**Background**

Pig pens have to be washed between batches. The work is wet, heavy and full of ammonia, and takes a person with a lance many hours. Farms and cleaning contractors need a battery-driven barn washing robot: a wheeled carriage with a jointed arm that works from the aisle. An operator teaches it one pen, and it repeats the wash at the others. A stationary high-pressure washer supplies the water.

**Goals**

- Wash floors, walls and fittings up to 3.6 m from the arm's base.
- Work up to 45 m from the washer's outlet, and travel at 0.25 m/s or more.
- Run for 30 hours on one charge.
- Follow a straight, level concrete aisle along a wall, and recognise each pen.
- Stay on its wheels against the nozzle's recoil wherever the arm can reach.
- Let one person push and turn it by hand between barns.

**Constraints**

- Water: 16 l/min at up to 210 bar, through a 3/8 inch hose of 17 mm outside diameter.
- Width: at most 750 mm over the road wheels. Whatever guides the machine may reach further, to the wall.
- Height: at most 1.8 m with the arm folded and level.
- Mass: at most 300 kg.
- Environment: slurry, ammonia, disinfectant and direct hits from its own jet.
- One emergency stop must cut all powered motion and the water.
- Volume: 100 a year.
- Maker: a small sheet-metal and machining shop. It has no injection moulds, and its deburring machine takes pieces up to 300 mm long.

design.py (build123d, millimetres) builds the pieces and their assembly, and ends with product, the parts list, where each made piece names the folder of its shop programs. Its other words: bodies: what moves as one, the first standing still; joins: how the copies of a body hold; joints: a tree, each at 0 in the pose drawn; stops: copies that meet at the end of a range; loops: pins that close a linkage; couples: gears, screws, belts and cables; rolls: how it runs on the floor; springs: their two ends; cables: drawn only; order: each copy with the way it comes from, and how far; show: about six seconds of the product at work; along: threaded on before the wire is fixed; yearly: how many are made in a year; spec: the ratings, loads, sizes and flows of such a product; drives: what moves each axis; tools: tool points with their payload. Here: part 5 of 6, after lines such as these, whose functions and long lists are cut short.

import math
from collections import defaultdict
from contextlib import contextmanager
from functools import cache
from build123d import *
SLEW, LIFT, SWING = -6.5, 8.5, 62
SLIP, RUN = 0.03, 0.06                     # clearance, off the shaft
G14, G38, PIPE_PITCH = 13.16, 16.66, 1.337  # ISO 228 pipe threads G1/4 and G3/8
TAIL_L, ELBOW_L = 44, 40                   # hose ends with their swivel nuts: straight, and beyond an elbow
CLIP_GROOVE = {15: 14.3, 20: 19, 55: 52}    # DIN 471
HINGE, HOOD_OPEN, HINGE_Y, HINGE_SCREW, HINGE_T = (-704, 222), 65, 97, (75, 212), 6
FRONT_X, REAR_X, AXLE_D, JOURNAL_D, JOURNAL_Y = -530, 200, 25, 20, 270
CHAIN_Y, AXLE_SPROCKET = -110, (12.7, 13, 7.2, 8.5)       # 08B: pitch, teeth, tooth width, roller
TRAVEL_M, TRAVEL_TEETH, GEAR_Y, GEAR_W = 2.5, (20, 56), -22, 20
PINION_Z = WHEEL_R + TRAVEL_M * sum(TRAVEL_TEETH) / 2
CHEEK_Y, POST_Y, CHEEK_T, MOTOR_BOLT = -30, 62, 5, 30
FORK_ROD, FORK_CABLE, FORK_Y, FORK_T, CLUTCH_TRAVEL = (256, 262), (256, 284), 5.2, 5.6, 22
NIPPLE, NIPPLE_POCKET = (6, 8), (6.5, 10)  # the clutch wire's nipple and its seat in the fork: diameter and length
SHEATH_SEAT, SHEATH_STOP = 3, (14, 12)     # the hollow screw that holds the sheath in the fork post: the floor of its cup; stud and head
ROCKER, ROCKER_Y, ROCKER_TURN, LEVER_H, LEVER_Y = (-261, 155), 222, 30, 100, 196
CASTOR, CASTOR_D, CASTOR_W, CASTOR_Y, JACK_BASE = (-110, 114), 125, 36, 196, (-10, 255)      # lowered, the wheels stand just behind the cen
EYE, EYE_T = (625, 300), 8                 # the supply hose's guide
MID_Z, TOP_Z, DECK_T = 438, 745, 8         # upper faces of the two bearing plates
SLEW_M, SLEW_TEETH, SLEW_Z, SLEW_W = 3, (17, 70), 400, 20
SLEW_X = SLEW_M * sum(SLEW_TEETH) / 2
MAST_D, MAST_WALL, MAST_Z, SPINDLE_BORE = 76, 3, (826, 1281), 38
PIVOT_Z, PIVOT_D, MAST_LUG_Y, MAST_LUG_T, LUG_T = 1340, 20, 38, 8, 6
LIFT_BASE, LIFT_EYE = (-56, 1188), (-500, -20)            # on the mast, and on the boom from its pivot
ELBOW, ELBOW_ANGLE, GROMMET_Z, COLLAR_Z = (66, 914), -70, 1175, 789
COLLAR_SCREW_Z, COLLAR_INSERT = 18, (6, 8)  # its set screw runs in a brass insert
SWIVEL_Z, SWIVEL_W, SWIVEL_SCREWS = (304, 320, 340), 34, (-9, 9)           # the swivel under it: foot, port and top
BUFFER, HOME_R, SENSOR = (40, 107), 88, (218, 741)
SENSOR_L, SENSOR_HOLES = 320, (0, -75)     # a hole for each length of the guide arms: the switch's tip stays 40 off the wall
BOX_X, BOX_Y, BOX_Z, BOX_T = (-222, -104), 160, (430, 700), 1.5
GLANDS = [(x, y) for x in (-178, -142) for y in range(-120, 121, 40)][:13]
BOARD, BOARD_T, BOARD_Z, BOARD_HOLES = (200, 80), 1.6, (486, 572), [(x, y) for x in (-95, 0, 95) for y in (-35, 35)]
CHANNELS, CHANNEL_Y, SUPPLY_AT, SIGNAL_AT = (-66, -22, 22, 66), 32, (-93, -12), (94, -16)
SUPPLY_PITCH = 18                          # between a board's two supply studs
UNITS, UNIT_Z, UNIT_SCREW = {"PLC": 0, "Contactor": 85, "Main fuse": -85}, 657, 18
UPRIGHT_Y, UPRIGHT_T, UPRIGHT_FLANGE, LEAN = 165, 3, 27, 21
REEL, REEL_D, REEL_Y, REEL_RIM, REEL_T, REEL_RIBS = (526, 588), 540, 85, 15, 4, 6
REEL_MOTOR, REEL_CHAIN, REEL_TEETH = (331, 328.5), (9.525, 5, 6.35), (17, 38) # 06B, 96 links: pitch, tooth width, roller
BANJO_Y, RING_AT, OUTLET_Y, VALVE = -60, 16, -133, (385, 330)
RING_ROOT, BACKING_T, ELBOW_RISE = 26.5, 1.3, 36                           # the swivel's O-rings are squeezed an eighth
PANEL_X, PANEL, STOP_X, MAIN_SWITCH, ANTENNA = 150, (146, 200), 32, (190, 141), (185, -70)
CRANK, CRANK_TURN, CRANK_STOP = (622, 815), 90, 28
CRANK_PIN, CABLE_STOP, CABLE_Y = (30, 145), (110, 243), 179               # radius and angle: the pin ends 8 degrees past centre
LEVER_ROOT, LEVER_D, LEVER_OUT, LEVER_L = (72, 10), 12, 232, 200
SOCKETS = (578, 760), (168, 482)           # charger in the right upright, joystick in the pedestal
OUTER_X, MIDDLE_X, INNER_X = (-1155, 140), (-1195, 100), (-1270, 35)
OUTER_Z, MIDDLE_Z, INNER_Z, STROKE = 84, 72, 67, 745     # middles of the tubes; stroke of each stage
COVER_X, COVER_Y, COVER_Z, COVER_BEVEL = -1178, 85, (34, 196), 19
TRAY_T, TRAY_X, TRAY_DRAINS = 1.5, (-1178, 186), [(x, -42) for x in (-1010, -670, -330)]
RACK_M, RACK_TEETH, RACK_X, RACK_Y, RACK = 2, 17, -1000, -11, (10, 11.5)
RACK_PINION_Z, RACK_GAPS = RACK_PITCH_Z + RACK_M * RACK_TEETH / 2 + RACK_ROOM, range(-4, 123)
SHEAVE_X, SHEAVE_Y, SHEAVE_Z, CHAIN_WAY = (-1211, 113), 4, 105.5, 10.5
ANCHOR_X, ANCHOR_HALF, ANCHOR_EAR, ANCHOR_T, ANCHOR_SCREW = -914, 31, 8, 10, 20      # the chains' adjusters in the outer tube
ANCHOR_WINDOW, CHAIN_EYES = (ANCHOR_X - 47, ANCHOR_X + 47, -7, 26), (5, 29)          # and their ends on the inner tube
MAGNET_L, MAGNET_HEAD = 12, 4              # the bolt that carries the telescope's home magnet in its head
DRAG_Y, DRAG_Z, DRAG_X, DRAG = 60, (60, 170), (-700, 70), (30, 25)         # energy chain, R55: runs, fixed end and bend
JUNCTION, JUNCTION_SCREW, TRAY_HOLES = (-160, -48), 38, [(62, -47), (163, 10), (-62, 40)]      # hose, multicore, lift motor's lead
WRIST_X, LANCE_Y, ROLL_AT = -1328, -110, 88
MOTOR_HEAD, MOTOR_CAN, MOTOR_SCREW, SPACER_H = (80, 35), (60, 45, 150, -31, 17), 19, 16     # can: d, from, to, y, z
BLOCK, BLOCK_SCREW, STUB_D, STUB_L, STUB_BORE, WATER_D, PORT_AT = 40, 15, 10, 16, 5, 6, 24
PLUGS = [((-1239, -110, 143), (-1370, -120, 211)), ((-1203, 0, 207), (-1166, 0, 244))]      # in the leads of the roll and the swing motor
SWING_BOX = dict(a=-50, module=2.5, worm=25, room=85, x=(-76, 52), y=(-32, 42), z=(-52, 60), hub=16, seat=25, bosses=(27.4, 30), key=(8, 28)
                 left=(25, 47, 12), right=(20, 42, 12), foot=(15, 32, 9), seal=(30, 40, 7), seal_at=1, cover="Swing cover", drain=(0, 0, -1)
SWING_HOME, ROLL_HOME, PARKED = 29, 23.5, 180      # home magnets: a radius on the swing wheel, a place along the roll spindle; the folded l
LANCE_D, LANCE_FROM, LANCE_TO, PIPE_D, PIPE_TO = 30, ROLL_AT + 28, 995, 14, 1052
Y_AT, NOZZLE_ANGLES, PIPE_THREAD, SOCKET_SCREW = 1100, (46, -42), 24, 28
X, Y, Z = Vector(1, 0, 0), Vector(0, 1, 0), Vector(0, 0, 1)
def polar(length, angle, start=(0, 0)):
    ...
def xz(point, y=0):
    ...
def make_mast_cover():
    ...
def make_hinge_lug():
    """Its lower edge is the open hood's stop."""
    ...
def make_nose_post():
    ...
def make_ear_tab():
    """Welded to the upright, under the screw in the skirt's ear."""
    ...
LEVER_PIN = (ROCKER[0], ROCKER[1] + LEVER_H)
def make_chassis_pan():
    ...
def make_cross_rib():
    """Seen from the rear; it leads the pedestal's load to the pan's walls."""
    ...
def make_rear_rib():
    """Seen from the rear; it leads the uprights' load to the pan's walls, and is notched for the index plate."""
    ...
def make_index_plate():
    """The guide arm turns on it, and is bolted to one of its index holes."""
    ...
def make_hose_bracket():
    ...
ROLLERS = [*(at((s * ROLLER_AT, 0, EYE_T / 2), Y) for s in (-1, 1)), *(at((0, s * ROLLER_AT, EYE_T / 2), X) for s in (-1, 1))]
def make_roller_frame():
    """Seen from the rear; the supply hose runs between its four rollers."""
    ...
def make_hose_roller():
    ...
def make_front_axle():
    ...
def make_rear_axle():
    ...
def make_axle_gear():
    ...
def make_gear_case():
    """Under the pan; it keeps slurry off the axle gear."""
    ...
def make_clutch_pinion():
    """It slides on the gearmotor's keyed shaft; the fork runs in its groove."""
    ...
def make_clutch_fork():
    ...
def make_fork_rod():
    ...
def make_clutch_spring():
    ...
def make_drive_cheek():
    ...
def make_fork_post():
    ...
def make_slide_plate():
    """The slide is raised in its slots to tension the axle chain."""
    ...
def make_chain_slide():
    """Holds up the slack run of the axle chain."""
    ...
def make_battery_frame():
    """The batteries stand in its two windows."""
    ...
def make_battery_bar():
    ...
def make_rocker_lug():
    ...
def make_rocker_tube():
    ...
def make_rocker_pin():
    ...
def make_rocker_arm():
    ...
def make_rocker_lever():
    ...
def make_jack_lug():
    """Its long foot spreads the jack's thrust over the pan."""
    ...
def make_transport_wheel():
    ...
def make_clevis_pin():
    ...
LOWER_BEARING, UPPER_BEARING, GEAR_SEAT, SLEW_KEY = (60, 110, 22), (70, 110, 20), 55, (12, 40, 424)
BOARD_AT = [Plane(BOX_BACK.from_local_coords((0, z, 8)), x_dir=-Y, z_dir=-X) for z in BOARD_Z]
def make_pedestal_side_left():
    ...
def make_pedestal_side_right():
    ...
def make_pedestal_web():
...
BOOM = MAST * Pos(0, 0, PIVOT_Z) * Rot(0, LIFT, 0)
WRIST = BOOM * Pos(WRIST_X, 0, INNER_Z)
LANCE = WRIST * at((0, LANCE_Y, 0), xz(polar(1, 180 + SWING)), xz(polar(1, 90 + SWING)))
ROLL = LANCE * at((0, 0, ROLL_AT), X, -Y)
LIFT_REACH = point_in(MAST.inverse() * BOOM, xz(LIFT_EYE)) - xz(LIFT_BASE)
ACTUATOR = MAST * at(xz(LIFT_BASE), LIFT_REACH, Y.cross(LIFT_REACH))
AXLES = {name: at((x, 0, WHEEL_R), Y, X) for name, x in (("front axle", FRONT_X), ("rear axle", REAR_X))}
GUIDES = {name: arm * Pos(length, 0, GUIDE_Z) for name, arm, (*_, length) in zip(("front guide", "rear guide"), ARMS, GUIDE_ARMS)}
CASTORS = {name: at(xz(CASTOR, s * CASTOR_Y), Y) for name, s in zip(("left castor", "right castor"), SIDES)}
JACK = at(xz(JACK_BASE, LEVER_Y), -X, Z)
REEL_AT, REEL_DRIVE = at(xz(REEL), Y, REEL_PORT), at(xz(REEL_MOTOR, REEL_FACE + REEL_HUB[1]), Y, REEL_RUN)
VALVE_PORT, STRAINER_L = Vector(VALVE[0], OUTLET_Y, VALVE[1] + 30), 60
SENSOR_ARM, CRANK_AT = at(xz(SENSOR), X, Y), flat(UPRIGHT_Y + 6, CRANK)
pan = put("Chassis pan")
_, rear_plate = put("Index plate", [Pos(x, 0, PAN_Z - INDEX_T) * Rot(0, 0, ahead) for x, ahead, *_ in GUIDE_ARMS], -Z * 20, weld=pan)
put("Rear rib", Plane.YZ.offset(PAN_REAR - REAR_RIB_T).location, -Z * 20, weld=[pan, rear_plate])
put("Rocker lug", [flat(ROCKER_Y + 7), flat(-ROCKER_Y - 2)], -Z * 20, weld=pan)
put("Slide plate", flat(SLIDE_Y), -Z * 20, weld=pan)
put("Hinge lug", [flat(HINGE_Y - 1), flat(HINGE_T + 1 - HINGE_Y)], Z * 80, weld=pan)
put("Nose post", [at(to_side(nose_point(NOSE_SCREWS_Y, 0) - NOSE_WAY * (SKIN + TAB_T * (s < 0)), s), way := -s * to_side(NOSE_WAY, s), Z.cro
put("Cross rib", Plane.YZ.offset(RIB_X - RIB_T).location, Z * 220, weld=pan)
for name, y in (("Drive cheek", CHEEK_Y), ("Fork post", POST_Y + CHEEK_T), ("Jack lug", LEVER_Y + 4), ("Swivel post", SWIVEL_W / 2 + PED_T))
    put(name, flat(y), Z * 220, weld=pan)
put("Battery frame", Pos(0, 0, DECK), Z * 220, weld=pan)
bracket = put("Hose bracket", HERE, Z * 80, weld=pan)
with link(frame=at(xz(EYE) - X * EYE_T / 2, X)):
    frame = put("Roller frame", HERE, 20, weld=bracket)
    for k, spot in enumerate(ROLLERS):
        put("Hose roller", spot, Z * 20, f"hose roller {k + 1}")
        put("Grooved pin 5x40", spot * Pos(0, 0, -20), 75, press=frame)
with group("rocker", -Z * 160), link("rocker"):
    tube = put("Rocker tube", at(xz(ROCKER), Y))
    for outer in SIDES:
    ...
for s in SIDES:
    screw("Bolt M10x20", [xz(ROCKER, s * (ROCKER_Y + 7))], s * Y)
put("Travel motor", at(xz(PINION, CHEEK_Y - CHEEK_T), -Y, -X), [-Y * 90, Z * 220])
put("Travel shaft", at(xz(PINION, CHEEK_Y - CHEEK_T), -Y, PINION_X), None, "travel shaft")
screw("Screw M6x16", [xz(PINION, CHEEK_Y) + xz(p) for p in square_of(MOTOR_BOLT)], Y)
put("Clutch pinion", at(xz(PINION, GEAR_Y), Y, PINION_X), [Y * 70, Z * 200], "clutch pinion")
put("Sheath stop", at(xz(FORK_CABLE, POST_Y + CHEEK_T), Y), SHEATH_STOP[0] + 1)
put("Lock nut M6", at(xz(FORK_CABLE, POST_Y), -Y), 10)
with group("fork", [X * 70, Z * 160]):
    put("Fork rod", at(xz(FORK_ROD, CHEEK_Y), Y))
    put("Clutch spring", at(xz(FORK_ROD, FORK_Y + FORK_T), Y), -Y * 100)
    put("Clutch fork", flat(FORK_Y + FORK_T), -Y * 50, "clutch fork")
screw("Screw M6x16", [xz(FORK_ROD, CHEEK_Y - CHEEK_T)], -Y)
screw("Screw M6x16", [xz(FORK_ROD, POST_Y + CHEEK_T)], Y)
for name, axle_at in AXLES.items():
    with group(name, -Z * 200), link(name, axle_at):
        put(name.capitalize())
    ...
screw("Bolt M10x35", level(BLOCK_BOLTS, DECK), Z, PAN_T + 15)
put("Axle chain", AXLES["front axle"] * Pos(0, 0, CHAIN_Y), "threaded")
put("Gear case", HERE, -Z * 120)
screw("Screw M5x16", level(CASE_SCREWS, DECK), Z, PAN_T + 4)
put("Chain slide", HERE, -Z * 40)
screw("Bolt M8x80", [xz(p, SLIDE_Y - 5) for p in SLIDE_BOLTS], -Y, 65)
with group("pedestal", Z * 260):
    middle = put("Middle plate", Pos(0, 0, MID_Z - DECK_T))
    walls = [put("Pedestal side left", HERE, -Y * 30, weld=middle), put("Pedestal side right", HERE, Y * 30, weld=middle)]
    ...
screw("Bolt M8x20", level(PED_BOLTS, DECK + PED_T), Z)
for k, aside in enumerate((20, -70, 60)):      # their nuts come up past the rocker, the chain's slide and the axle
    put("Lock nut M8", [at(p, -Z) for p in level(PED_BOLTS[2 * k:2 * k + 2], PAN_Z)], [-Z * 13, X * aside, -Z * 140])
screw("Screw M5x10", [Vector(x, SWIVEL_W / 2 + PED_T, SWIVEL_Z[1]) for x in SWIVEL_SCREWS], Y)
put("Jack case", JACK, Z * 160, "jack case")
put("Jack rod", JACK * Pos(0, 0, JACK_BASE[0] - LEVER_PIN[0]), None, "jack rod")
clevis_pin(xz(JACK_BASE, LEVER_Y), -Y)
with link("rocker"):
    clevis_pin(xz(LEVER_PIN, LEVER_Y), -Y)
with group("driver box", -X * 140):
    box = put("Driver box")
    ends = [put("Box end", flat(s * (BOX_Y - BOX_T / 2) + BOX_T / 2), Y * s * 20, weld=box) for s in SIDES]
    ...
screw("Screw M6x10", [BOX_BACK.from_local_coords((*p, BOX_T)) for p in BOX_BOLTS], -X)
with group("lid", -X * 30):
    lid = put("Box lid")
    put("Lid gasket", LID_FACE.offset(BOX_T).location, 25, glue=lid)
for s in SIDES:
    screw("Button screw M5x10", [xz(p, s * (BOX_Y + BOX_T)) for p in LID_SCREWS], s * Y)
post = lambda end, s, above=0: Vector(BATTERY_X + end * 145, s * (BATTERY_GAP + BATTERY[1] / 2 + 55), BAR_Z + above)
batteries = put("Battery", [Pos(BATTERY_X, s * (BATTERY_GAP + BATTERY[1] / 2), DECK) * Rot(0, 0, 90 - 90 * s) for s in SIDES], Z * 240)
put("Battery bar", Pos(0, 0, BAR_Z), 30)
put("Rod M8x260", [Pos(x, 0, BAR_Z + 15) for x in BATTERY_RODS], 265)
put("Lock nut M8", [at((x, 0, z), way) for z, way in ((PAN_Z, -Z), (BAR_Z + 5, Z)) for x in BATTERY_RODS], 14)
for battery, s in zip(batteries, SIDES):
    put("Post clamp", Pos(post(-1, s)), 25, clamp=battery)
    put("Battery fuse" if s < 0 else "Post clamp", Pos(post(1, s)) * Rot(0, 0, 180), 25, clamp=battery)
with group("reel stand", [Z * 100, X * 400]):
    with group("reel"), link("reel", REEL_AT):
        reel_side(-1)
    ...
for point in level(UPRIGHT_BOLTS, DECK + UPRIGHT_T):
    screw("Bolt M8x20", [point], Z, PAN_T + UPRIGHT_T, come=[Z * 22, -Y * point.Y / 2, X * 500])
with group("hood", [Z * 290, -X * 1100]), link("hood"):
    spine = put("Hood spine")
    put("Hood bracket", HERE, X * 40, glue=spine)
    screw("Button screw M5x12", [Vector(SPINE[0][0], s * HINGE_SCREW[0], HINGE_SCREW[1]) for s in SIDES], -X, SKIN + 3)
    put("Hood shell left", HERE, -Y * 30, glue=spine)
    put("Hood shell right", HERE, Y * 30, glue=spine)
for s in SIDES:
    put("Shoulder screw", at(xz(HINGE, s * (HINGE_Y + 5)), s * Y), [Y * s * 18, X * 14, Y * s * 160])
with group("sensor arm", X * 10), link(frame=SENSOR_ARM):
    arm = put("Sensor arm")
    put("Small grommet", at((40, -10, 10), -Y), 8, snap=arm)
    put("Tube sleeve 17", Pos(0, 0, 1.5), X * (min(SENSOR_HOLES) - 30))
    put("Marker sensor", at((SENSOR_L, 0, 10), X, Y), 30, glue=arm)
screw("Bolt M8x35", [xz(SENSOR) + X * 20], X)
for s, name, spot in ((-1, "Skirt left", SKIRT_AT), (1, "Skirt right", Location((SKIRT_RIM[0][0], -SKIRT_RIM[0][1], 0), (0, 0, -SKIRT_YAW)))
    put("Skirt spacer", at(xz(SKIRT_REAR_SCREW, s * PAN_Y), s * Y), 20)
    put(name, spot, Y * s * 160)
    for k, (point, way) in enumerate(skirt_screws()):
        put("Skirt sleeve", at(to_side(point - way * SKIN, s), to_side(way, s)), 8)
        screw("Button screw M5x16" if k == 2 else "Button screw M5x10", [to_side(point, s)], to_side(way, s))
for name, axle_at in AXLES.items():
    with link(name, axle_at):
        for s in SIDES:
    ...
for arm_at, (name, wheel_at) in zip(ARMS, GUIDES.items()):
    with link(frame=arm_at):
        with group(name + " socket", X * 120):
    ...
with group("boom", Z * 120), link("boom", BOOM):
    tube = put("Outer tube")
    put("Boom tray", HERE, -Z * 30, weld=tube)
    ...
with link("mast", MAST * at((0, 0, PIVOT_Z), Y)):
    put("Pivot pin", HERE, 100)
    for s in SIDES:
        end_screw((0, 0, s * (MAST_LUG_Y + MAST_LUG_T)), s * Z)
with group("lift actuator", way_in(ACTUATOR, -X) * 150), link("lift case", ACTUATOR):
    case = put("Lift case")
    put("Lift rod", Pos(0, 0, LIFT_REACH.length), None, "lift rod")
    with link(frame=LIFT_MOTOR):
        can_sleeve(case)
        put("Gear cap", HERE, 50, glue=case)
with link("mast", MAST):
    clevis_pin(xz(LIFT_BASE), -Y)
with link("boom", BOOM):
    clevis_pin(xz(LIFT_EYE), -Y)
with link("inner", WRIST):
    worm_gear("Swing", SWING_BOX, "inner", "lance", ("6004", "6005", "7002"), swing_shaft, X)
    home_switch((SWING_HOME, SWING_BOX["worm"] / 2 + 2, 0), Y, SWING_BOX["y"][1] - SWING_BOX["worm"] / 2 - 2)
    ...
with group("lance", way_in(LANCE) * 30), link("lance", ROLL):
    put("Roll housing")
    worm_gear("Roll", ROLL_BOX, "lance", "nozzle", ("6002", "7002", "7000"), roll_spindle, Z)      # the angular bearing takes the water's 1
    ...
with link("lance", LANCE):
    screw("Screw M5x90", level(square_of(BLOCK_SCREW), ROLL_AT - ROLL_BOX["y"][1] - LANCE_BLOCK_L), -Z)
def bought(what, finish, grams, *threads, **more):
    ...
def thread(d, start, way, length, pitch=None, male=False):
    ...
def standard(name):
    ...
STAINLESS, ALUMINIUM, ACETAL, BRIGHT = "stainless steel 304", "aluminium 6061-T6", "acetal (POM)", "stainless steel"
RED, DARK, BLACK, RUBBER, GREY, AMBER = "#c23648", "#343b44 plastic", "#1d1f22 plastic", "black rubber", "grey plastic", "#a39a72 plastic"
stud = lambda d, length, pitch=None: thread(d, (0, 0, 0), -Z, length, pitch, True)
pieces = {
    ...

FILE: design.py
    "Hose coil": bought("high-pressure hose 3/8 inch, 50 m, 250 bar", RUBBER, 17000, material="rubber NBR"),
    "Nozzle holder": bought("Y nozzle holder M14 x 1.5 to 2 x G1/4, 250 bar", "brass", 260, thread(PIPE_D, (0, 0, PIPE_TO - 12 - Y_AT), Z, 12, 1.5),
                            *(thread(G14, point_in(spot), way_in(spot), 10, male=True) for spot in NOZZLE_AT)),
    "Rotary nozzle": bought("rotary nozzle G1/4, 250 bar, 16 l/min", BLACK, 380, thread(G14, (0, 0, 0), Z, 10)),
    "Fan nozzle": bought("fan nozzle G1/4 with shut-off cap, 250 bar", BRIGHT, 20, thread(G14, (0, 0, 0), Z, 10)),
    "Reel O-ring": {"bought": f"ORING {RING_ROOT}x2", "material": "rubber NBR"},
    "Backing ring": bought("split PTFE backing ring 26.5 x 30 x 1.3", "white plastic", 0.4, material="PTFE", flexible=True),
    "Swivel seal": bought("spring-energised PTFE rotary seal 10 x 16 x 5, 300 bar", BLACK, 1.2, material="PTFE", flexible=True),
    "Sealing washer": {"bought": "NYLON M5"},
    "Mast seal": bought("shaft seal 70 x 110 x 8", RUBBER, 70, material="rubber NBR"),
    "Swing seal": bought("shaft seal 30 x 40 x 7", RUBBER, 7, material="rubber NBR"),
    "Roll seal": bought("shaft seal 18 x 28 x 7", RUBBER, 5, material="rubber NBR"),
    "Lid gasket": bought("self-adhesive foam gasket 8 x 3", RUBBER, 8, material="foam"),
    "Console gasket": bought("self-adhesive foam gasket 8 x 3", RUBBER, 6, material="foam"),
    "Hood buffer": bought("rubber buffer 16 x 37, stud M6", RUBBER, 14, stud(6, 10), material="rubber EPDM"),
    "Mast grommet": bought("cable grommet 18 x 14", RUBBER, 3, material="rubber EPDM"),
    "Lever grip": bought("push-on grip for a 12 mm rod", RUBBER, 30, material="rubber EPDM"),
    "Flanged bush": bought("polymer flanged bush 20 x 22 x 20", BLACK, 3, material=ACETAL),
    "Pin clip": {"bought": "DIN6799 9"},
    **{f"Circlip {d}": bought(f"DIN 471 circlip {d}", "blackened steel", grams, material="spring steel", flexible=True) for d, grams in ((55, 11), (20, 1.3), (15, 0.7))},
    "Large washer M8": bought("washer 8.4 x 32 x 3", BRIGHT, 18, material=STAINLESS),
    "Guide washer": bought("ISO 7093 washer 8", BRIGHT, 6, material=STAINLESS),
    "Disc spring": bought("disc spring 23 x 8.2 x 0.75, free height 1.5", "blackened steel", 2, material="spring steel", flexible=True),
    "Shoulder screw": bought("ISO 7379 shoulder screw 8 x 6, M6", BRIGHT, 10, thread(6, (0, 0, -6), -Z, 11, male=True)),
    "Cable anchor": bought("Bowden cable anchor, stud M6", "brass", 9, stud(6, 5)),
    "Cable adjuster": bought("Bowden cable adjuster, stud M6", "brass", 12, stud(6, 11)),
    "Sheath stop": bought("Bowden cable stop for a 5 mm sheath, hollow stud M6 x 14", "brass", 8, stud(6, SHEATH_STOP[0])),
    "Handlebar spacer": bought("saddle spacer 16 x 6.6 for a 25 mm tube", BRIGHT, 24, material=STAINLESS),
    "Guard spacer": bought("spacer 12 x 5.5 x 32", BLACK, 3, material="PA6"),
    "Box spacer": bought("spacer tube 10 x 5.5, cut to 88.5", "aluminium", 13, material=ALUMINIUM),
    "Small grommet": bought("cable grommet 10 x 7", RUBBER, 0.5, material="rubber EPDM"),
    "Wheel sleeve": bought("spacer 18 x 12.3 x 38", BRIGHT, 40, material=STAINLESS),
    **{f"Tube sleeve {length}": bought(f"spacer {d} x {hole} x {length}", BRIGHT, grams, material=STAINLESS) for d, hole, length, grams in ((16, 11, 26, 22), (16, 11, 21, 17), (13, 9, 17, 9))},
    "Tray grommet": bought("cable grommet 16 x 13", RUBBER, 1, material="rubber EPDM"),
    "Skirt spacer": bought("spacer 12 x 5.5 x 8", BRIGHT, 5.6, material=STAINLESS),
    "Skirt sleeve": bought("compression limiter 7 x 5.3 x 3", BRIGHT, 0.4, material=STAINLESS),
}

pieces.update({name: standard(name) for name in places if name not in pieces})


# ================================================================ how it moves
def joint(kind, name, on, moves, frame, axis=Z, span=None, **more):
    return {"name": name, "type": kind, "on": on, "moves": moves, "at": numbers(point_in(frame)), "axis": numbers(way_in(frame, axis)), **({"range": list(span)} if span else {}), **more}


def loop(bodies_, frame):
    return {"between": bodies_, "at": numbers(point_in(frame)), "axis": numbers(way_in(frame, Y))}


def drive(name, motor, shaft_, rated, peak, speed):
    """The gearmotors' worms hold the load, so no drive has a brake. The PLC reads each bridge's current and cuts it at the peak, as a collision; each bridge's own fuse backs that up."""
    return {"joint": name, "by": [motor, shaft_], "rated": rated, "peak": peak, "speed": speed}


def spot_of(copy):
    name, number = copy.rsplit("-", 1)
    return places[name][int(number) - 1]


def actuator_length(lift):
    return (point_in(Pos(0, 0, PIVOT_Z) * Rot(0, lift, 0), xz(LIFT_EYE)) - xz(LIFT_BASE)).length


# it can tip with the arm far out behind it. Within 50 degrees of straight back the PLC holds the wrist to 1900 from the mast,
# where it bears 85 N at the nozzle against the jet's 60
SLEW_RANGE, LIFT_RANGE, SWING_RANGE = (-200, 200), (-56, 44), (-120, 195)
JACK_STROKE = JACK_BASE[0] - LEVER_PIN[0] - math.dist(JACK_BASE, polar(LEVER_H, 90 - ROCKER_TURN, ROCKER))
joints = [
    joint("hinge", "travel", "frame", "rear axle", AXLES["rear axle"]),
    joint("hinge", "front wheels", "frame", "front axle", AXLES["front axle"]),
    joint("hinge", "travel motor", "frame", "travel shaft", spot_of("Clutch pinion-1")),
    joint("slide", "pinion shift", "travel shaft", "clutch pinion", spot_of("Clutch pinion-1"), Z, (0, CLUTCH_TRAVEL)),
    joint("slide", "fork shift", "frame", "clutch fork", spot_of("Fork rod-1"), Z, (0, CLUTCH_TRAVEL)),
    joint("hinge", "clutch", "frame", "clutch lever", CRANK_AT, -Z, (0, CRANK_TURN), holds_by=["Disc spring-1", "Clutch crank-1"]),      # released, it also lies past centre
    joint("hinge", "transport", "frame", "rocker", Pos(xz(ROCKER)), Y, (0, ROCKER_TURN)),
    joint("hinge", "jack tilt", "frame", "jack case", JACK, Y, (-5, 5)),
    joint("slide", "jack stroke", "jack case", "jack rod", JACK, Z, (-round(JACK_STROKE + 0.1, 1), 0)),
    *(joint("hinge", name, "rocker", name, spot) for name, spot in CASTORS.items()),
    *(joint("hinge", name, "frame", name, spot) for name, spot in GUIDES.items()),
    *(joint("hinge", f"hose roller {k}", "frame", f"hose roller {k}", spot_of(f"Hose roller-{k}")) for k in range(1, len(ROLLERS) + 1)),
    joint("hinge", "hood", "frame", "hood", Pos(xz(HINGE)), -Y, (0, HOOD_OPEN), after={"slew": 90}, holds_by="hand"),      # its weight keeps it shut, and open past centre
    joint("hinge", "reel", "frame", "reel", REEL_AT),
    joint("hinge", "reel motor", "frame", "reel motor", REEL_DRIVE),
    joint("hinge", "slew", "frame", "mast", Pos(0, 0, TOP_Z), Z, [a - SLEW for a in SLEW_RANGE]),
    joint("hinge", "slew motor", "frame", "slew pinion", spot_of("Slew pinion-1")),
    joint("hinge", "lift", "mast", "boom", BOOM, Y, [a - LIFT for a in LIFT_RANGE]),
    joint("hinge", "actuator tilt", "mast", "lift case", ACTUATOR, Y, (-85, 40)),
    joint("slide", "actuator stroke", "lift case", "lift rod", ACTUATOR, Z, [round(actuator_length(a) - LIFT_REACH.length + s / 10, 1) for a, s in zip(LIFT_RANGE, SIDES)]),
    joint("slide", "telescope", "boom", "middle", BOOM * Pos(OUTER_X[0], 0, MIDDLE_Z), -X, (0, STROKE)),
    joint("hinge", "telescope motor", "boom", "rack pinion", spot_of("Rack pinion-1")),
    joint("slide", "second stage", "middle", "inner", BOOM * Pos(MIDDLE_X[0], 0, INNER_Z), -X, (0, STROKE)),
    joint("hinge", "rear sheave", "middle", "rear sheave", spot_of("Sheave-1")),
    joint("hinge", "front sheave", "middle", "front sheave", spot_of("Sheave-2")),
    joint("hinge", "swing", "inner", "lance", WRIST, -Y, [a - SWING for a in SWING_RANGE]),
    joint("hinge", "swing motor", "inner", "swing worm", spot_of("Swing worm-1")),
    joint("hinge", "roll", "lance", "nozzle", LANCE, Z, (-360, 360)),
    joint("hinge", "roll motor", "lance", "roll worm", spot_of("Roll worm-1")),
]
couples = [
    {"follows": "travel motor", "drive": "travel", "ratio": -TRAVEL_TEETH[1] / TRAVEL_TEETH[0], "between": ["Clutch pinion-1", "Axle gear-1"]},      # only while the clutch is in
    {"follows": "front wheels", "drive": "travel", "between": ["Axle sprocket-1", "Axle sprocket-2"], "belt": "Axle chain-1"},
    {"follows": "fork shift", "drive": "clutch", "ratio": CLUTCH_TRAVEL / CRANK_TURN, "cable": True},      # the mean ratio of a crank that pulls fast at first
    {"follows": "reel motor", "drive": "reel", "between": ["Motor sprocket-1", "Reel sprocket-1"], "belt": "Reel chain-1"},
    {"follows": "slew motor", "drive": "slew", "ratio": -SLEW_TEETH[1] / SLEW_TEETH[0], "between": ["Slew pinion-1", "Slew gear-1"]},
    {"follows": "telescope motor", "drive": "telescope", "ratio": 360 / (math.pi * RACK_M * RACK_TEETH), "between": ["Rack pinion-1", "Rack-1"]},
    {"follows": "second stage", "drive": "telescope", "ratio": 1, "cable": True},      # two roller chains 25H
    {"follows": "swing motor", "drive": "swing", "ratio": 7.5, "between": ["Swing worm-1", "Swing wheel-1"], "unit": True},
    {"follows": "roll motor", "drive": "roll", "ratio": 4, "between": ["Roll worm-1", "Roll wheel-1"], "unit": True},
]
stops = [{"joint": name, "at": value, "between": between} for name, value, *between in (
    ("hood", 0, "Hood shell left-1", "Hood buffer-1"), ("hood", HOOD_OPEN, "Hood bracket-1", "Hinge lug-1"),
    ("clutch", 0, "Clutch crank-1", crank_stop), ("clutch", CRANK_TURN, "Clutch crank-1", crank_stop),
    ("fork shift", 0, "Clutch fork-1", "Drive cheek-1"), ("fork shift", CLUTCH_TRAVEL, "Clutch fork-1", "Fork rod-1"),
    ("telescope", 0, "Middle slider-1", rear_stop), ("telescope", STROKE, "Middle slider-1", front_stop),
    ("second stage", 0, "Inner slider-1", "Middle slider-1"), ("second stage", STROKE, "Inner slider-1", inner_stop))]


# ================================================================ hoses and cables
def on(body, frame, *points):
    return [(body, point_in(frame, p)) for p in points]


def fixed(*points):
    return on("frame", HERE, *points)


def lead(d, corners, radius=None, finish=RUBBER):
    """A cable past these corners, each rounded as far as there is room."""
    points = [p for _, p in corners]
    sides = [b - a for a, b in zip(points, points[1:])]
    room = [s.length / (1 if k in (0, len(sides) - 1) else 2) - 0.5 for k, s in enumerate(sides)]
    through = [(*corners[0], sides[0])]
    for k, (body, p) in enumerate(corners[1:-1]):
        back = max(min((radius or 3.5 * d) * math.tan(math.radians(sides[k].get_angle(sides[k + 1])) / 2), *room[k:k + 2]), 0.5)
        through += [(body, p - sides[k].normalized() * back, sides[k]), (body, p + sides[k + 1].normalized() * back, sides[k + 1])]
    return {"d": d, "finish": finish, "through": [[body, numbers(p), numbers(way.normalized())] for body, p, way in [*through, (*corners[-1], sides[-1])]]}


def in_one(*lengths):
    """One cable from lengths that meet end to end."""
    return {**lengths[0], "through": lengths[0]["through"] + [p for length in lengths[1:] for p in length["through"][1:]]}


def terminal(board, spot):
    return BOARD_AT[board].from_local_coords((*spot, 12))


def on_unit(name, across=0):
    return Vector(BOX_X[1] - 18, UNITS[name] + across, UNIT_Z - (20 if name == "Main fuse" else 30))


def supply(board, s):
    """A board's plus (-1) or minus (1) stud."""
    return terminal(board, (SUPPLY_AT[0], SUPPLY_AT[1] + s * SUPPLY_PITCH / 2))


def out_of_box(start, gland, drop):
    """From a terminal down through one of the glands."""
    x, y = GLANDS[gland]
    return fixed(start, (x, start.Y, start.Z - 15), (x, y, BOX_Z[0] + 40), (x, y, drop))


def in_chain(y):
    """Along the energy chain, from its fixed end round its bend."""
    turn = DRAG_X[1] + (DRAG_Z[1] - DRAG_Z[0]) / 2
    return [*on("boom", BOOM, (DRAG_X[0], y, DRAG_Z[0])), *on("middle", BOOM, (turn, y, DRAG_Z[0]), (turn, y, DRAG_Z[1]))]


def round_sheave(k):
    """A roller chain, from its bolt in the outer tube round a sprocket of the middle stage to the inner tube's lug; drawn as a round cable."""
    x, r, s = SHEAVE_X[k], SHEAVE_R, 2 * k - 1
    return [*on("boom", BOOM, (ANCHOR_X + s * (ANCHOR_HALF + 13), SHEAVE_Y, ANCHOR_Z)), *on("middle", BOOM, *((x + s * r, SHEAVE_Y, SHEAVE_Z + z) for z in (r, -r))),
            *on("inner", BOOM, (CHAIN_EYES[k] + s * 3, SHEAVE_Y, SHEAVE_Z - r))]


can_end = lambda beyond: (MOTOR_CAN[2] + beyond, *MOTOR_CAN[3:])
channel = lambda board, k: terminal(board, (CHANNELS[k], CHANNEL_Y))
HARNESS, FORK_WIRE = Vector(GLANDS[9][0] - 30, GLANDS[9][1], 545), lambda y: xz(FORK_CABLE, y)
along_plug = lambda k, share: Vector(PLUGS[k][0]) * (1 - share) + Vector(PLUGS[k][1]) * share
WINDOW, HOSE_HOLE, CABLE_HOLE, LIFT_HOLE = Vector(INNER_X[0] - 6, DRAG_Y - 7, DRAG_Z[1]), *TRAY_HOLES
HOSE_Y, VALVE_OUT, BESIDE_RISER = SWING_BOX["y"][1] + PORT_AT, VALVE_PORT - Z * (60 + ELBOW_RISE), -12.5
NIPPLE_Y = CHEEK_Y + NIPPLE_POCKET[1]
SHEATH = fixed(xz(ADJUSTER, CABLE_Y), (505, UPRIGHT_Y + 5, 590), (262, UPRIGHT_Y + 5, 390), FORK_WIRE(120) + Z * 50, FORK_WIRE(120))
# The short hoses are compact one-wire hose for 225 bar: DN8 (least bend radius 55) up to the boom, DN6 (45) inside it. All are crimped on the bench.
hoses = [
    lead(17, fixed((REEL[0] - 96, 0, REEL[1] - 166), (EYE[0] - 70, 0, EYE[1]), (EYE[0] + 30, 0, EYE[1])), 120),
    lead(17, on("reel", REEL_AT, (29 + ELBOW_RISE, -ELBOW_L, BANJO_Y), (29 + ELBOW_RISE, -100, BANJO_Y), (9, -122, BANJO_Y)), 88),
    lead(15, [*on("frame", REEL_AT, (12.5 + TAIL_L, 0, OUTLET_Y), (153, 0, OUTLET_Y)), *fixed(VALVE_PORT + Z * (STRAINER_L + TAIL_L))], 90),
    lead(15, fixed(VALVE_OUT + Y * ELBOW_L, (VALVE[0], 0, VALVE_OUT.Z), (262, 0, SWIVEL_Z[1] + 8), (SWIVEL_W / 2 + TAIL_L, 0, SWIVEL_Z[1])), 90),
    lead(15, [*on("mast", MAST * elbow_at, (ELBOW[0], 0, 72), (ELBOW[0], 0, 146)), *on("mast", MAST, (205, -58, 1064), (222, -58, 1205)),
              *on("boom", BOOM, (*HOSE_HOLE, -78), (*HOSE_HOLE, COVER_Z[0] - TRAY_T - TAIL_L))], 90, "#232c38 rubber"),
    lead(12, [*on("boom", BOOM, (*HOSE_HOLE, COVER_Z[0] - TRAY_T + UNION_L), (*HOSE_HOLE, DRAG_Z[1]), (-120, 31, DRAG_Z[1]), (-800, 31, DRAG_Z[1]), (-800, HOSE_Y, DRAG_Z[0])), *in_chain(HOSE_Y),
              *on("inner", BOOM, (WRIST_X + ELBOW_L, HOSE_Y, DRAG_Z[1]))], 55),
]
pulls = [
    lead(25, [*in_chain(DRAG_Y), *on("inner", BOOM, (DRAG_X[1] - 5, DRAG_Y, DRAG_Z[1]))], 55, BLACK),
    *(lead(6, round_sheave(k), SHEAVE_R, "steel") for k in (0, 1)),
    lead(2, [*on("clutch lever", HERE, xz(polar(*CRANK_PIN, CRANK), CABLE_Y)), *SHEATH, *on("clutch fork", HERE, FORK_WIRE(NIPPLE_Y))], 25, "steel"),
    lead(NIPPLE[0], on("clutch fork", HERE, FORK_WIRE(NIPPLE_Y), FORK_WIRE(NIPPLE_Y - NIPPLE[1])), finish="brass"),      # the nipple that the wire is sold with
    lead(5, [*SHEATH, *fixed(FORK_WIRE(POST_Y + CHEEK_T + SHEATH_SEAT))], 25),
]
# Supply: two 12 V batteries in series give 24 V, through an 80 A fuse on the plus post, to the fuse block and its minus bar, on 10 mm2.
#   The charger's socket (10 A) has its 15 A fuse there. The battery is isolated by taking off the minus clamp.
# Control rail, 24 V 4 A: 5 A fuse, main switch, then PLC, touch panel, Hall sensors, potentiometer, home switches, marker switch and joystick.
# Drive rail, 24 V 50 A: 60 A fuse, contactor, then each drive board on its own pair of 6 mm2, with ring lugs on M5 studs. Main switch and stop button
#   lie in series with the contactor's coil and the water valve (PLC outputs, 0.5 A each), so the stop button cuts all drives and the water.
# Lower board, four H-bridges, each behind its own fuse: travel (18 A peak, 20 A fuse, 2.5 mm2), slew (11 A, 15 A, 1.5 mm2), reel (9 A, 10 A, 1 mm2)
#   and transport jack (5 A, 7.5 A, 1 mm2), each on its own lead with a keyed plug.
# Upper board: lift (12 A, 15 A, 1.5 mm2), telescope, swing and roll (9 A, 10 A, 1 mm2 each), on the multicore up the mast to the boom's junction box;
#   from there one lead each to the lift and telescope motors, and one through the energy chain to the two plugs at the wrist.
# References, each on a PLC input: home switches on slew (mast forward), telescope (retracted), swing (lance folded) and roll, and the lift's potentiometer.
#   After switching on, the PLC runs each axis to its switch and sets its count there.
# The boards' current sense goes to the PLC's analogue inputs. The worms hold every load, so there are no brakes, and there is no fan.
wiring = [
    lead(8, fixed(post(-1, -1, 28), post(-1, -1, 60), post(-1, 1, 60), post(-1, 1, 28))),
    *(lead(8, [*out_of_box(start, gland, 370), *fixed((-255, s * 120, 370), (-255, s * 120, post(1, s, 60).Z), post(1, s, 60), post(1, s, 28))], finish=finish)
      for start, gland, s, finish in ((on_unit("Main fuse", -18), 0, -1, "red rubber"), (on_unit("Main fuse", -8), 6, 1, RUBBER))),
    lead(6, fixed(on_unit("Main fuse", 12), (-200, -73, 590), (-200, 73, 590), on_unit("Contactor", -12)), finish="red rubber"),
    *(lead(6, fixed(on_unit("Contactor", 12), (-165, 110, 590), (-165, 110, supply(k, -1).Z), supply(k, -1)), finish="red rubber") for k in (0, 1)),
    *(lead(6, fixed(on_unit("Main fuse", -2), (-190, -87, 600), (-190, 80, supply(k, 1).Z), supply(k, 1))) for k in (0, 1)),
    *(lead(5, fixed(on_unit("PLC", -45), (-160, -50, 590), (-160, -94, BOARD_Z[k]), terminal(k, SIGNAL_AT)), finish=GREY) for k in (0, 1)),
    *(lead(3, fixed(on_unit("PLC", y), (-150, y, 595), (-150, UNITS[name], 595), on_unit(name))) for name, y in (("Main fuse", -30), ("Contactor", 45))),
    lead(3, fixed(on_unit("PLC", -38), (-144, -38, 610), (-144, UNITS["Main fuse"] - 5, 610), on_unit("Main fuse", -5))),
    lead(9, [*out_of_box(channel(0, 3), 1, 300), *fixed((-70, -69, PINION_Z + 40), (REAR_X - 215, -69, PINION_Z + 40))]),
    lead(8, [*out_of_box(channel(0, 2), 7, 372), *fixed((-60, -170, 372), (70, -170, 460), (70, -170, 682), (70, -80, 682), (SLEW_X + 8, -80, 682), (SLEW_X + 8, -80, MID_Z + 210))]),
    lead(8, [*out_of_box(channel(0, 0), 12, 350), *fixed((-142, 182, 350), *((x, 182, REEL_MOTOR[1] + MOTOR_CAN[3]) for x in (100, REEL_MOTOR[0] - MOTOR_CAN[2])))]),
    lead(6, [*out_of_box(channel(0, 1), 3, JACK_BASE[1] + 30), *fixed((-215, 90, JACK_BASE[1]), (-215, LEVER_Y - 45, JACK_BASE[1])), *on("jack case", JACK, (0, -45, 150))]),
    lead(6, [*out_of_box(on_unit("PLC", -20), 2, 355), *fixed((-150, -150, 355), (240, -150, 355), (270, OUTLET_Y, VALVE[1]), (VALVE[0] - 68, OUTLET_Y, VALVE[1]))]),
    lead(4, [*out_of_box(on_unit("PLC", 10), 4, 365), *fixed((236, 40, 365), (258, 40, 560), (258, 40, 660), (SENSOR[0] + 10, 40, 700)), *on("frame", SENSOR_ARM, (40, 5, 10), (SENSOR_L - 25, 5, 10))], 12),
    lead(4, [*out_of_box(on_unit("PLC", 20), 5, 385), *fixed((-178, 135, 385), (0, 135, 385), (0, 135, 500), (0, HOME_R, 500), (0, HOME_R, SLEW_Z + SLEW_W + 40))]),
    lead(6, [*out_of_box(on_unit("PLC", -10), 8, 360), *fixed((-40, -60, 360), (240, -60, 360), (240, -40, 520), (SOCKETS[1][0], -56, 540), (SOCKETS[1][0] + 25, -106, 505), xz(SOCKETS[1], -106))]),
    lead(7, [*out_of_box(on_unit("Main fuse", 6), 10, 350), *fixed((-100, 60, 350), (236, 100, 350), (244, 146, 385), (330, 148, 420), (450, 148, 540), (SOCKETS[0][0] - 15, 145, 690), xz(SOCKETS[0], 118) - Z * 30, xz(SOCKETS[0], 118), xz(SOCKETS[0], UPRIGHT_Y - 14))]),
    lead(9, [*out_of_box(on_unit("PLC"), 11, 368), *fixed((-100, 70, 368), (232, 100, 368), (240, 146, 405), (330, 148, 440), (440, 148, 540), (560, 140, 720), (600, 125, 850)),
             *on("frame", DESK.location, (*TUB_GLAND, -152), (*TUB_GLAND, -42))], finish=GREY),
    lead(5, on("frame", DESK.location, (STOP_X + 22, 0, -35), (PANEL_X - PANEL[0] / 2 + 12, 0, -35))),
    lead(5, on("frame", DESK.location, (MAIN_SWITCH[0], MAIN_SWITCH[1] - 9, -35), (MAIN_SWITCH[0], PANEL[1] / 2 - 12, -35))),
    lead(3, on("frame", DESK.location, (*ANTENNA, -80), (*ANTENNA, -40))),
    *(lead(5, fixed(channel(1, k), channel(1, k) - X * 50, HARNESS + Z * 25, HARNESS)) for k in range(4)),
    in_one(lead(10, [*fixed(HARNESS, (*GLANDS[9], BOX_Z[0] + 50), (*GLANDS[9], 350), (BESIDE_RISER, 0, 350)), *on("mast", MAST, (BESIDE_RISER, 0, MAST_Z[0] + 40), (-18, 14, 940), (-6, 0, 1060), (-6, 0, GROMMET_Z), (MAST_D / 2 + 8, 0, GROMMET_Z))]),
           lead(10, [*on("mast", MAST, (MAST_D / 2 + 8, 0, GROMMET_Z), (90, 0, GROMMET_Z), (125, 60, 1060), (150, 160, 1130)), *on("boom", BOOM, (*CABLE_HOLE, -40), (*CABLE_HOLE, 30))], 70),
           lead(10, on("boom", BOOM, (*CABLE_HOLE, 30), (*CABLE_HOLE, 78), (CABLE_HOLE[0], -72, 78), (-20, -72, 78), (-70, JUNCTION[1], 60), (JUNCTION[0] + 50, JUNCTION[1], 60)))),
    lead(6, on("boom", BOOM, (*JUNCTION, 94), (*JUNCTION, 150), (*LIFT_HOLE, 150), (*LIFT_HOLE, 30))),
    lead(4, [*on("boom", spot_of("Home switch-2"), (0, 0, 38), (0, 0, 54)), *on("boom", BOOM, (186, -66, 62), (-20, -66, 62), (-60, JUNCTION[1], 46), (JUNCTION[0] + 50, JUNCTION[1], 46))]),
    lead(6, [*on("boom", BOOM, (*LIFT_HOLE, 30), (*LIFT_HOLE, -20)), *on("lift case", MAST, (-90, 125, 1230), (-270, 125, 1200), (-355, 90, 1290), (-268, 59, 1355)),
             *on("lift case", ACTUATOR * LIFT_MOTOR, can_end(0))], 70, "#4d5560 rubber"),
    lead(7, on("boom", BOOM, (JUNCTION[0] - 50, JUNCTION[1], 50), (-700, -55, 50), (-850, -55, RACK_PINION_Z), (RACK_X + MOTOR_HEAD[0] / 2, -55, RACK_PINION_Z))),
    lead(9, [*on("boom", BOOM, (JUNCTION[0] - 50, JUNCTION[1], 64), (-280, JUNCTION[1], 64), (-280, JUNCTION[1], 150), (-400, -6, 150), (-790, -6, 150), (-860, 38, 150), (-860, WINDOW.Y, DRAG_Z[0])),
             *in_chain(WINDOW.Y), *on("inner", BOOM, WINDOW)]),
    lead(6, [*on("inner", BOOM, WINDOW, WINDOW - X * 26, WINDOW + Vector(-26, -22, 40), (-1260, 10, 196), along_plug(1, -0.5), along_plug(1, 1.35), (-1165, -45, 250), (-1195, -31, 204)),
             *on("inner", spot_of("Slow gearmotor-2"), can_end(24), can_end(0))], finish=DARK),
    lead(6, [*on("inner", BOOM, WINDOW, WINDOW - X * 22, (-1296, 20, 146), (-1266, 10, 138), (-1252, -4, 118), (-1252, -70, 112), along_plug(0, -0.15), along_plug(0, 1.2)),
             *on("lance", spot_of("Gearmotor-2"), can_end(45), can_end(0))], finish=DARK),
    lead(4, [*on("inner", spot_of("Home switch-3"), (0, 0, 38), (0, 0, 52)), *on("inner", BOOM, (-1292, 66, 110), (-1296, WINDOW.Y, 145), WINDOW - X * 20, WINDOW)], finish=DARK),
    lead(4, [*on("lance", spot_of("Home switch-4"), (0, 0, 38), (0, 0, 51)), *on("lance", ROLL, (55, ROLL_HOME, -58), (55, 42, 32), (55, 170, 32)),
             *on("lance", spot_of("Gearmotor-2"), can_end(40))], finish=DARK),      # it joins the roll motor's lead
    *(lead(d * size, on("inner", BOOM, along_plug(k, share), along_plug(k, 1 - share)), finish=DARK)                   # the plugs that hang in these two leads
      for k, d in enumerate((28, 22)) for size, share in ((0.5, 0), (0.8, 0.2), (1, 0.36))),
]

if __name__ == "__main__":
    assembly = Compound(children=[
        *[place * make_chassis_pan() for place in places["Chassis pan"]],  # Chassis pan
        *[place * make_index_plate() for place in places["Index plate"]],  # Index plate
        *[place * make_rear_rib() for place in places["Rear rib"]],  # Rear rib
        *[place * make_rocker_lug() for place in places["Rocker lug"]],  # Rocker lug
        *[place * make_slide_plate() for place in places["Slide plate"]],  # Slide plate
        *[place * make_hinge_lug() for place in places["Hinge lug"]],  # Hinge lug
        *[place * make_nose_post() for place in places["Nose post"]],  # Nose post
        *[place * make_cross_rib() for place in places["Cross rib"]],  # Cross rib
        *[place * make_drive_cheek() for place in places["Drive cheek"]],  # Drive cheek
        *[place * make_fork_post() for place in places["Fork post"]],  # Fork post
        *[place * make_jack_lug() for place in places["Jack lug"]],  # Jack lug
        *[place * make_swivel_post() for place in places["Swivel post"]],  # Swivel post
        *[place * make_battery_frame() for place in places["Battery frame"]],  # Battery frame
        *[place * make_hose_bracket() for place in places["Hose bracket"]],  # Hose bracket
        *[place * make_roller_frame() for place in places["Roller frame"]],  # Roller frame
        *[place * make_hose_roller() for place in places["Hose roller"]],  # Hose roller
        *[place * make_round(0, 5, 40) for place in places["Grooved pin 5x40"]],  # Grooved pin 5x40
        *[place * make_rocker_tube() for place in places["Rocker tube"]],  # Rocker tube
        *[place * make_rocker_arm() for place in places["Rocker arm"]],  # Rocker arm
        *[place * make_rocker_lever() for place in places["Rocker lever"]],  # Rocker lever

        *[place * make_round(-20, 22.08, 0, 30, 1.5, inside=PIVOT_D + 0.08) for place in places["Flanged bush"]],  # Flanged bush
        *[place * make_rocker_pin() for place in places["Rocker pin"]],  # Rocker pin
        *[place * make_transport_wheel() for place in places["Transport wheel"]],  # Transport wheel
        *[place * make_round(0, 18, CASTOR_W + 2, inside=12.3) for place in places["Wheel sleeve"]],  # Wheel sleeve
        *[place * make_hex_bolt(12, 65) for place in places["Bolt M12x65"]],  # Bolt M12x65
        *[place * make_lock_nut(12) for place in places["Lock nut M12"]],  # Lock nut M12
        *[place * make_hex_bolt(10, 20) for place in places["Bolt M10x20"]],  # Bolt M10x20
        *[place * make_travel_motor() for place in places["Travel motor"]],  # Travel motor
        *[place * make_travel_shaft() for place in places["Travel shaft"]],  # Travel shaft
        *[place * make_cap_screw(6, 16) for place in places["Screw M6x16"]],  # Screw M6x16
        *[place * make_clutch_pinion() for place in places["Clutch pinion"]],  # Clutch pinion
        *[place * make_sheath_stop() for place in places["Sheath stop"]],  # Sheath stop
        *[place * make_fork_rod() for place in places["Fork rod"]],  # Fork rod
        *[place * make_clutch_spring() for place in places["Clutch spring"]],  # Clutch spring
        *[place * make_clutch_fork() for place in places["Clutch fork"]],  # Clutch fork
        *[place * make_front_axle() for place in places["Front axle"]],  # Front axle
        *[place * make_key(8, 25) for place in places["Key 8x25"]],  # Key 8x25
        *[place * make_axle_sprocket() for place in places["Axle sprocket"]],  # Axle sprocket
        *[place * make_set_screw(6, 8) for place in places["Set screw M6x8"]],  # Set screw M6x8
        *[place * make_pillow_block() for place in places["Pillow block"]],  # Pillow block
        *[place * make_block_insert() for place in places["Block insert"]],  # Block insert
        *[place * make_set_screw(6, 6) for place in places["Set screw M6x6"]],  # Set screw M6x6
        *[place * make_rear_axle() for place in places["Rear axle"]],  # Rear axle
        *[place * make_key(8, 32) for place in places["Key 8x32"]],  # Key 8x32
        *[place * make_axle_gear() for place in places["Axle gear"]],  # Axle gear
        *[place * make_set_screw(6, 12) for place in places["Set screw M6x12"]],  # Set screw M6x12
        *[place * make_hex_bolt(10, 35) for place in places["Bolt M10x35"]],  # Bolt M10x35
        *[place * make_lock_nut(10) for place in places["Lock nut M10"]],  # Lock nut M10
        *[place * make_chain(AXLE_SPROCKET[0], *AXLE_SPROCKET[2:], (AXLE_SPROCKET[1],) * 2, REAR_X - FRONT_X) for place in places["Axle chain"]],  # Axle chain
        *[place * make_gear_case() for place in places["Gear case"]],  # Gear case
        *[place * make_chain_slide() for place in places["Chain slide"]],  # Chain slide
        *[place * make_hex_bolt(8, 80) for place in places["Bolt M8x80"]],  # Bolt M8x80
        *[place * make_lock_nut(8) for place in places["Lock nut M8"]],  # Lock nut M8
        *[place * make_middle_plate() for place in places["Middle plate"]],  # Middle plate
        *[place * make_pedestal_side_left() for place in places["Pedestal side left"]],  # Pedestal side left
        *[place * make_pedestal_side_right() for place in places["Pedestal side right"]],  # Pedestal side right
        *[place * make_pedestal_web() for place in places["Pedestal web"]],  # Pedestal web
        *[place * make_clinch_nut(6) for place in places["Clinch nut M6"]],  # Clinch nut M6
        *[place * make_top_plate() for place in places["Top plate"]],  # Top plate
        *[place * make_sensor_stub() for place in places["Sensor stub"]],  # Sensor stub
        *[place * make_bearing_housing() for place in places["Bearing housing"]],  # Bearing housing
        *[place * make_outer_ring(*LOWER_BEARING) for place in places["Bearing 6212 outer"]],  # Bearing 6212 outer
        *[place * make_inner_ring(*LOWER_BEARING) for place in places["Bearing 6212 inner"]],  # Bearing 6212 inner
        *[place * make_hex_bolt(8, 20) for place in places["Bolt M8x20"]],  # Bolt M8x20
        *[place * make_outer_ring(*UPPER_BEARING) for place in places["Bearing 6014 outer"]],  # Bearing 6014 outer
        *[place * make_inner_ring(*UPPER_BEARING) for place in places["Bearing 6014 inner"]],  # Bearing 6014 inner
        *[place * make_round(0, UPPER_BEARING[1], 8, inside=UPPER_BEARING[0]) for place in places["Mast seal"]],  # Mast seal
        *[place * make_round(0, 8, 38) for place in places["Home switch"]],  # Home switch
        *[place * make_nut(8, 4) for place in places["Thin nut M8"]],  # Thin nut M8
        *[place * make_round(-10, 6, 0, 16, 36.7) for place in places["Hood buffer"]],  # Hood buffer
        *[place * make_round(-14, 16, 0, 24, 16) for place in places["Joystick socket"]],  # Joystick socket
        *[place * make_nut(16, 8) for place in places["Thin nut M16"]],  # Thin nut M16
        *[place * make_slew_motor() for place in places["Slew motor"]],  # Slew motor
        *[place * make_slew_shaft() for place in places["Slew shaft"]],  # Slew shaft
        *[place * make_mast_cover() for place in places["Mast cover"]],  # Mast cover
        *[place * make_round(0, 12, 1.6, inside=6.4) for place in places["Washer M6"]],  # Washer M6
        *[place * make_button_screw(6, 12) for place in places["Button screw M6x12"]],  # Button screw M6x12
        *[place * make_mast_spindle() for place in places["Mast spindle"]],  # Mast spindle
        *[place * make_mast_tube() for place in places["Mast tube"]],  # Mast tube
        *[place * make_mast_riser() for place in places["Mast riser"]],  # Mast riser
        *[place * make_mast_cap() for place in places["Mast cap"]],  # Mast cap
        *[place * make_mast_lug() for place in places["Mast lug"]],  # Mast lug
        *[place * make_lift_lug() for place in places["Lift lug"]],  # Lift lug
        *[place * make_mast_elbow() for place in places["Mast elbow"]],  # Mast elbow
        *[place * make_round(-6, 22, -4.5, 18, 0, 24, 2, inside=14) for place in places["Mast grommet"]],  # Mast grommet
        *[place * make_round(-14, 9, -5.5, 11.5, -3.6, 9, 0, inside=6) for place in places["Rivet nut M6"]],  # Rivet nut M6
        *[place * make_splash_plate() for place in places["Splash plate"]],  # Splash plate
        *[place * make_cap_screw(6, 12) for place in places["Screw M6x12"]],  # Screw M6x12
        *[place * make_mast_collar() for place in places["Mast collar"]],  # Mast collar
        *[place * make_round(-COLLAR_INSERT[1], COLLAR_INSERT[0], 0, inside=5) for place in places["Insert M5x8"]],  # Insert M5x8
        *[place * make_set_screw(5, 10) for place in places["Set screw M5x10"]],  # Set screw M5x10
        *[place * make_key(12, 40) for place in places["Key 12x40"]],  # Key 12x40
        *[place * make_slew_gear() for place in places["Slew gear"]],  # Slew gear
        *[place * make_round(0, 6, 3) for place in places["Home magnet"]],  # Home magnet
        *[place * make_hex_bolt(6, MAGNET_L) for place in places["Slider magnet"]],  # Slider magnet
        *[place * make_clip(CLIP_GROOVE[55], 64, 2, 8) for place in places["Circlip 55"]],  # Circlip 55
        *[place * make_mast_swivel() for place in places["Mast swivel"]],  # Mast swivel
        *[place * make_swivel_stem() for place in places["Swivel stem"]],  # Swivel stem
        *[place * make_slew_pinion() for place in places["Slew pinion"]],  # Slew pinion
        *[place * make_slew_guard() for place in places["Slew guard"]],  # Slew guard
        *[place * make_round(0, 32, 3, inside=8.4) for place in places["Large washer M8"]],  # Large washer M8
        *[place * make_button_screw(8, 16) for place in places["Button screw M8x16"]],  # Button screw M8x16
        *[place * make_jack_case() for place in places["Jack case"]],  # Jack case
        *[place * make_jack_rod() for place in places["Jack rod"]],  # Jack rod
        *[place * make_clevis_pin() for place in places["Clevis pin"]],  # Clevis pin
        *[place * make_clip(9, 18.5, 1.1, 7.6) for place in places["Pin clip"]],  # Pin clip
        *[place * make_driver_box() for place in places["Driver box"]],  # Driver box
        *[place * make_box_end() for place in places["Box end"]],  # Box end
        *[place * make_clinch_nut(5) for place in places["Clinch nut M5"]],  # Clinch nut M5
        *[place * make_round(0, 4.2, 8, inside=3) for place in places["Standoff M3x8"]],  # Standoff M3x8
        *[place * make_drive_board() for place in places["Drive board"]],  # Drive board
        *[place * make_cap_screw(3, 6) for place in places["Screw M3x6"]],  # Screw M3x6
        *[place * make_gland() for place in places["Cable gland"]],  # Cable gland
        *[place * make_unit(110, 60, 75, UNIT_SCREW) for place in places["PLC"]],  # PLC
        *[place * make_unit(50, 60, 70, UNIT_SCREW) for place in places["Contactor"]],  # Contactor
        *[place * make_unit(50, 40, 35, UNIT_SCREW) for place in places["Main fuse"]],  # Main fuse
        *[place * make_cap_screw(4, 8) for place in places["Screw M4x8"]],  # Screw M4x8
        *[place * make_cap_screw(6, 10) for place in places["Screw M6x10"]],  # Screw M6x10
        *[place * make_box_lid() for place in places["Box lid"]],  # Box lid
        *[place * make_gasket(-BOX_Y, BOX_Y, *LID_Z) for place in places["Lid gasket"]],  # Lid gasket
        *[place * make_button_screw(5, 10) for place in places["Button screw M5x10"]],  # Button screw M5x10
        *[place * make_battery() for place in places["Battery"]],  # Battery
        *[place * make_battery_bar() for place in places["Battery bar"]],  # Battery bar
        *[place * make_round(-260, 8, 0) for place in places["Rod M8x260"]],  # Rod M8x260
        *[place * make_post_clamp(44) for place in places["Post clamp"]],  # Post clamp
        *[place * make_post_clamp(76) for place in places["Battery fuse"]],  # Battery fuse
        *[place * make_reel_hub() for place in places["Reel hub"]],  # Reel hub
        *[place * make_outer_ring(25, 47, 12) for place in places["Bearing 6005 outer"]],  # Bearing 6005 outer
        *[place * make_inner_ring(25, 47, 12) for place in places["Bearing 6005 inner"]],  # Bearing 6005 inner
        *[place * make_reel_flange() for place in places["Reel flange"]],  # Reel flange
        *[place * make_reel_swivel() for place in places["Reel swivel"]],  # Reel swivel
        *[place * make_cap_screw(6, 20) for place in places["Screw M6x20"]],  # Screw M6x20
        *[place * make_hose_tail(G38, 10) for place in places["Hose tail G3/8"]],  # Hose tail G3/8
        *[place * make_hose_elbow(G38, 10, ELBOW_RISE) for place in places["Hose elbow G3/8"]],  # Hose elbow G3/8
        *[place * make_reel_shaft() for place in places["Reel shaft"]],  # Reel shaft
        *[place * make_clip(RING_ROOT, 30 - SLIP, BACKING_T, 0.5) for place in places["Backing ring"]],  # Backing ring
        *[place * make_o_ring(RING_ROOT, 2) for place in places["Reel O-ring"]],  # Reel O-ring
        *[place * make_set_screw(12, 8) for place in places["Set screw M12x8"]],  # Set screw M12x8
        *[place * make_reel_drum() for place in places["Reel drum"]],  # Reel drum
        *[place * make_hose_coil() for place in places["Hose coil"]],  # Hose coil
        *[place * make_reel_sprocket() for place in places["Reel sprocket"]],  # Reel sprocket
        *[place * make_round(-200, 8, 0) for place in places["Rod M8x200"]],  # Rod M8x200
        *[place * make_hose_tail(G14, 6.5) for place in places["Hose tail G1/4"]],  # Hose tail G1/4
        *[place * make_upright_left() for place in places["Upright left"]],  # Upright left
        *[place * make_ear_tab() for place in places["Ear tab"]],  # Ear tab
        *[place * make_water_valve() for place in places["Water valve"]],  # Water valve
        *[place * make_cap_screw(5, 10) for place in places["Screw M5x10"]],  # Screw M5x10
        *[place * make_round(-10, G38, 0, 30, STRAINER_L, inside=(-10, 7, STRAINER_L - 11, G38, STRAINER_L)) for place in places["Strainer"]],  # Strainer
        *[place * make_upright_right() for place in places["Upright right"]],  # Upright right
        *[place * make_gearmotor() for place in places["Gearmotor"]],  # Gearmotor
        *[place * make_gearmotor_shaft() for place in places["Gearmotor shaft"]],  # Gearmotor shaft
        *[place * make_cap_screw(5, 45) for place in places["Screw M5x45"]],  # Screw M5x45
        *[place * make_lock_nut(5) for place in places["Lock nut M5"]],  # Lock nut M5
        *[place * make_motor_sprocket() for place in places["Motor sprocket"]],  # Motor sprocket
        *[place * make_set_screw(5, 6) for place in places["Set screw M5x6"]],  # Set screw M5x6
        *[place * make_round(-14, 16, 0, 26, 22) for place in places["Charger socket"]],  # Charger socket
        *[place * make_lock_nut(6) for place in places["Lock nut M6"]],  # Lock nut M6
        *[place * make_round(-11, 6, 0, 10, 16.5) for place in places["Cable adjuster"]],  # Cable adjuster
        *[place * make_clutch_crank() for place in places["Clutch crank"]],  # Clutch crank
        *[place * make_round(-5, 6, 0, 10, 10.5) for place in places["Cable anchor"]],  # Cable anchor
        *[place * make_clutch_lever() for place in places["Clutch lever"]],  # Clutch lever
        *[place * make_round(-90, 22, 4, inside=(-90, LEVER_D - 0.3, 0, 0, 4)) for place in places["Lever grip"]],  # Lever grip
        *[place * make_disc_spring() for place in places["Disc spring"]],  # Disc spring
        *[place * make_shoulder_screw() for place in places["Shoulder screw"]],  # Shoulder screw
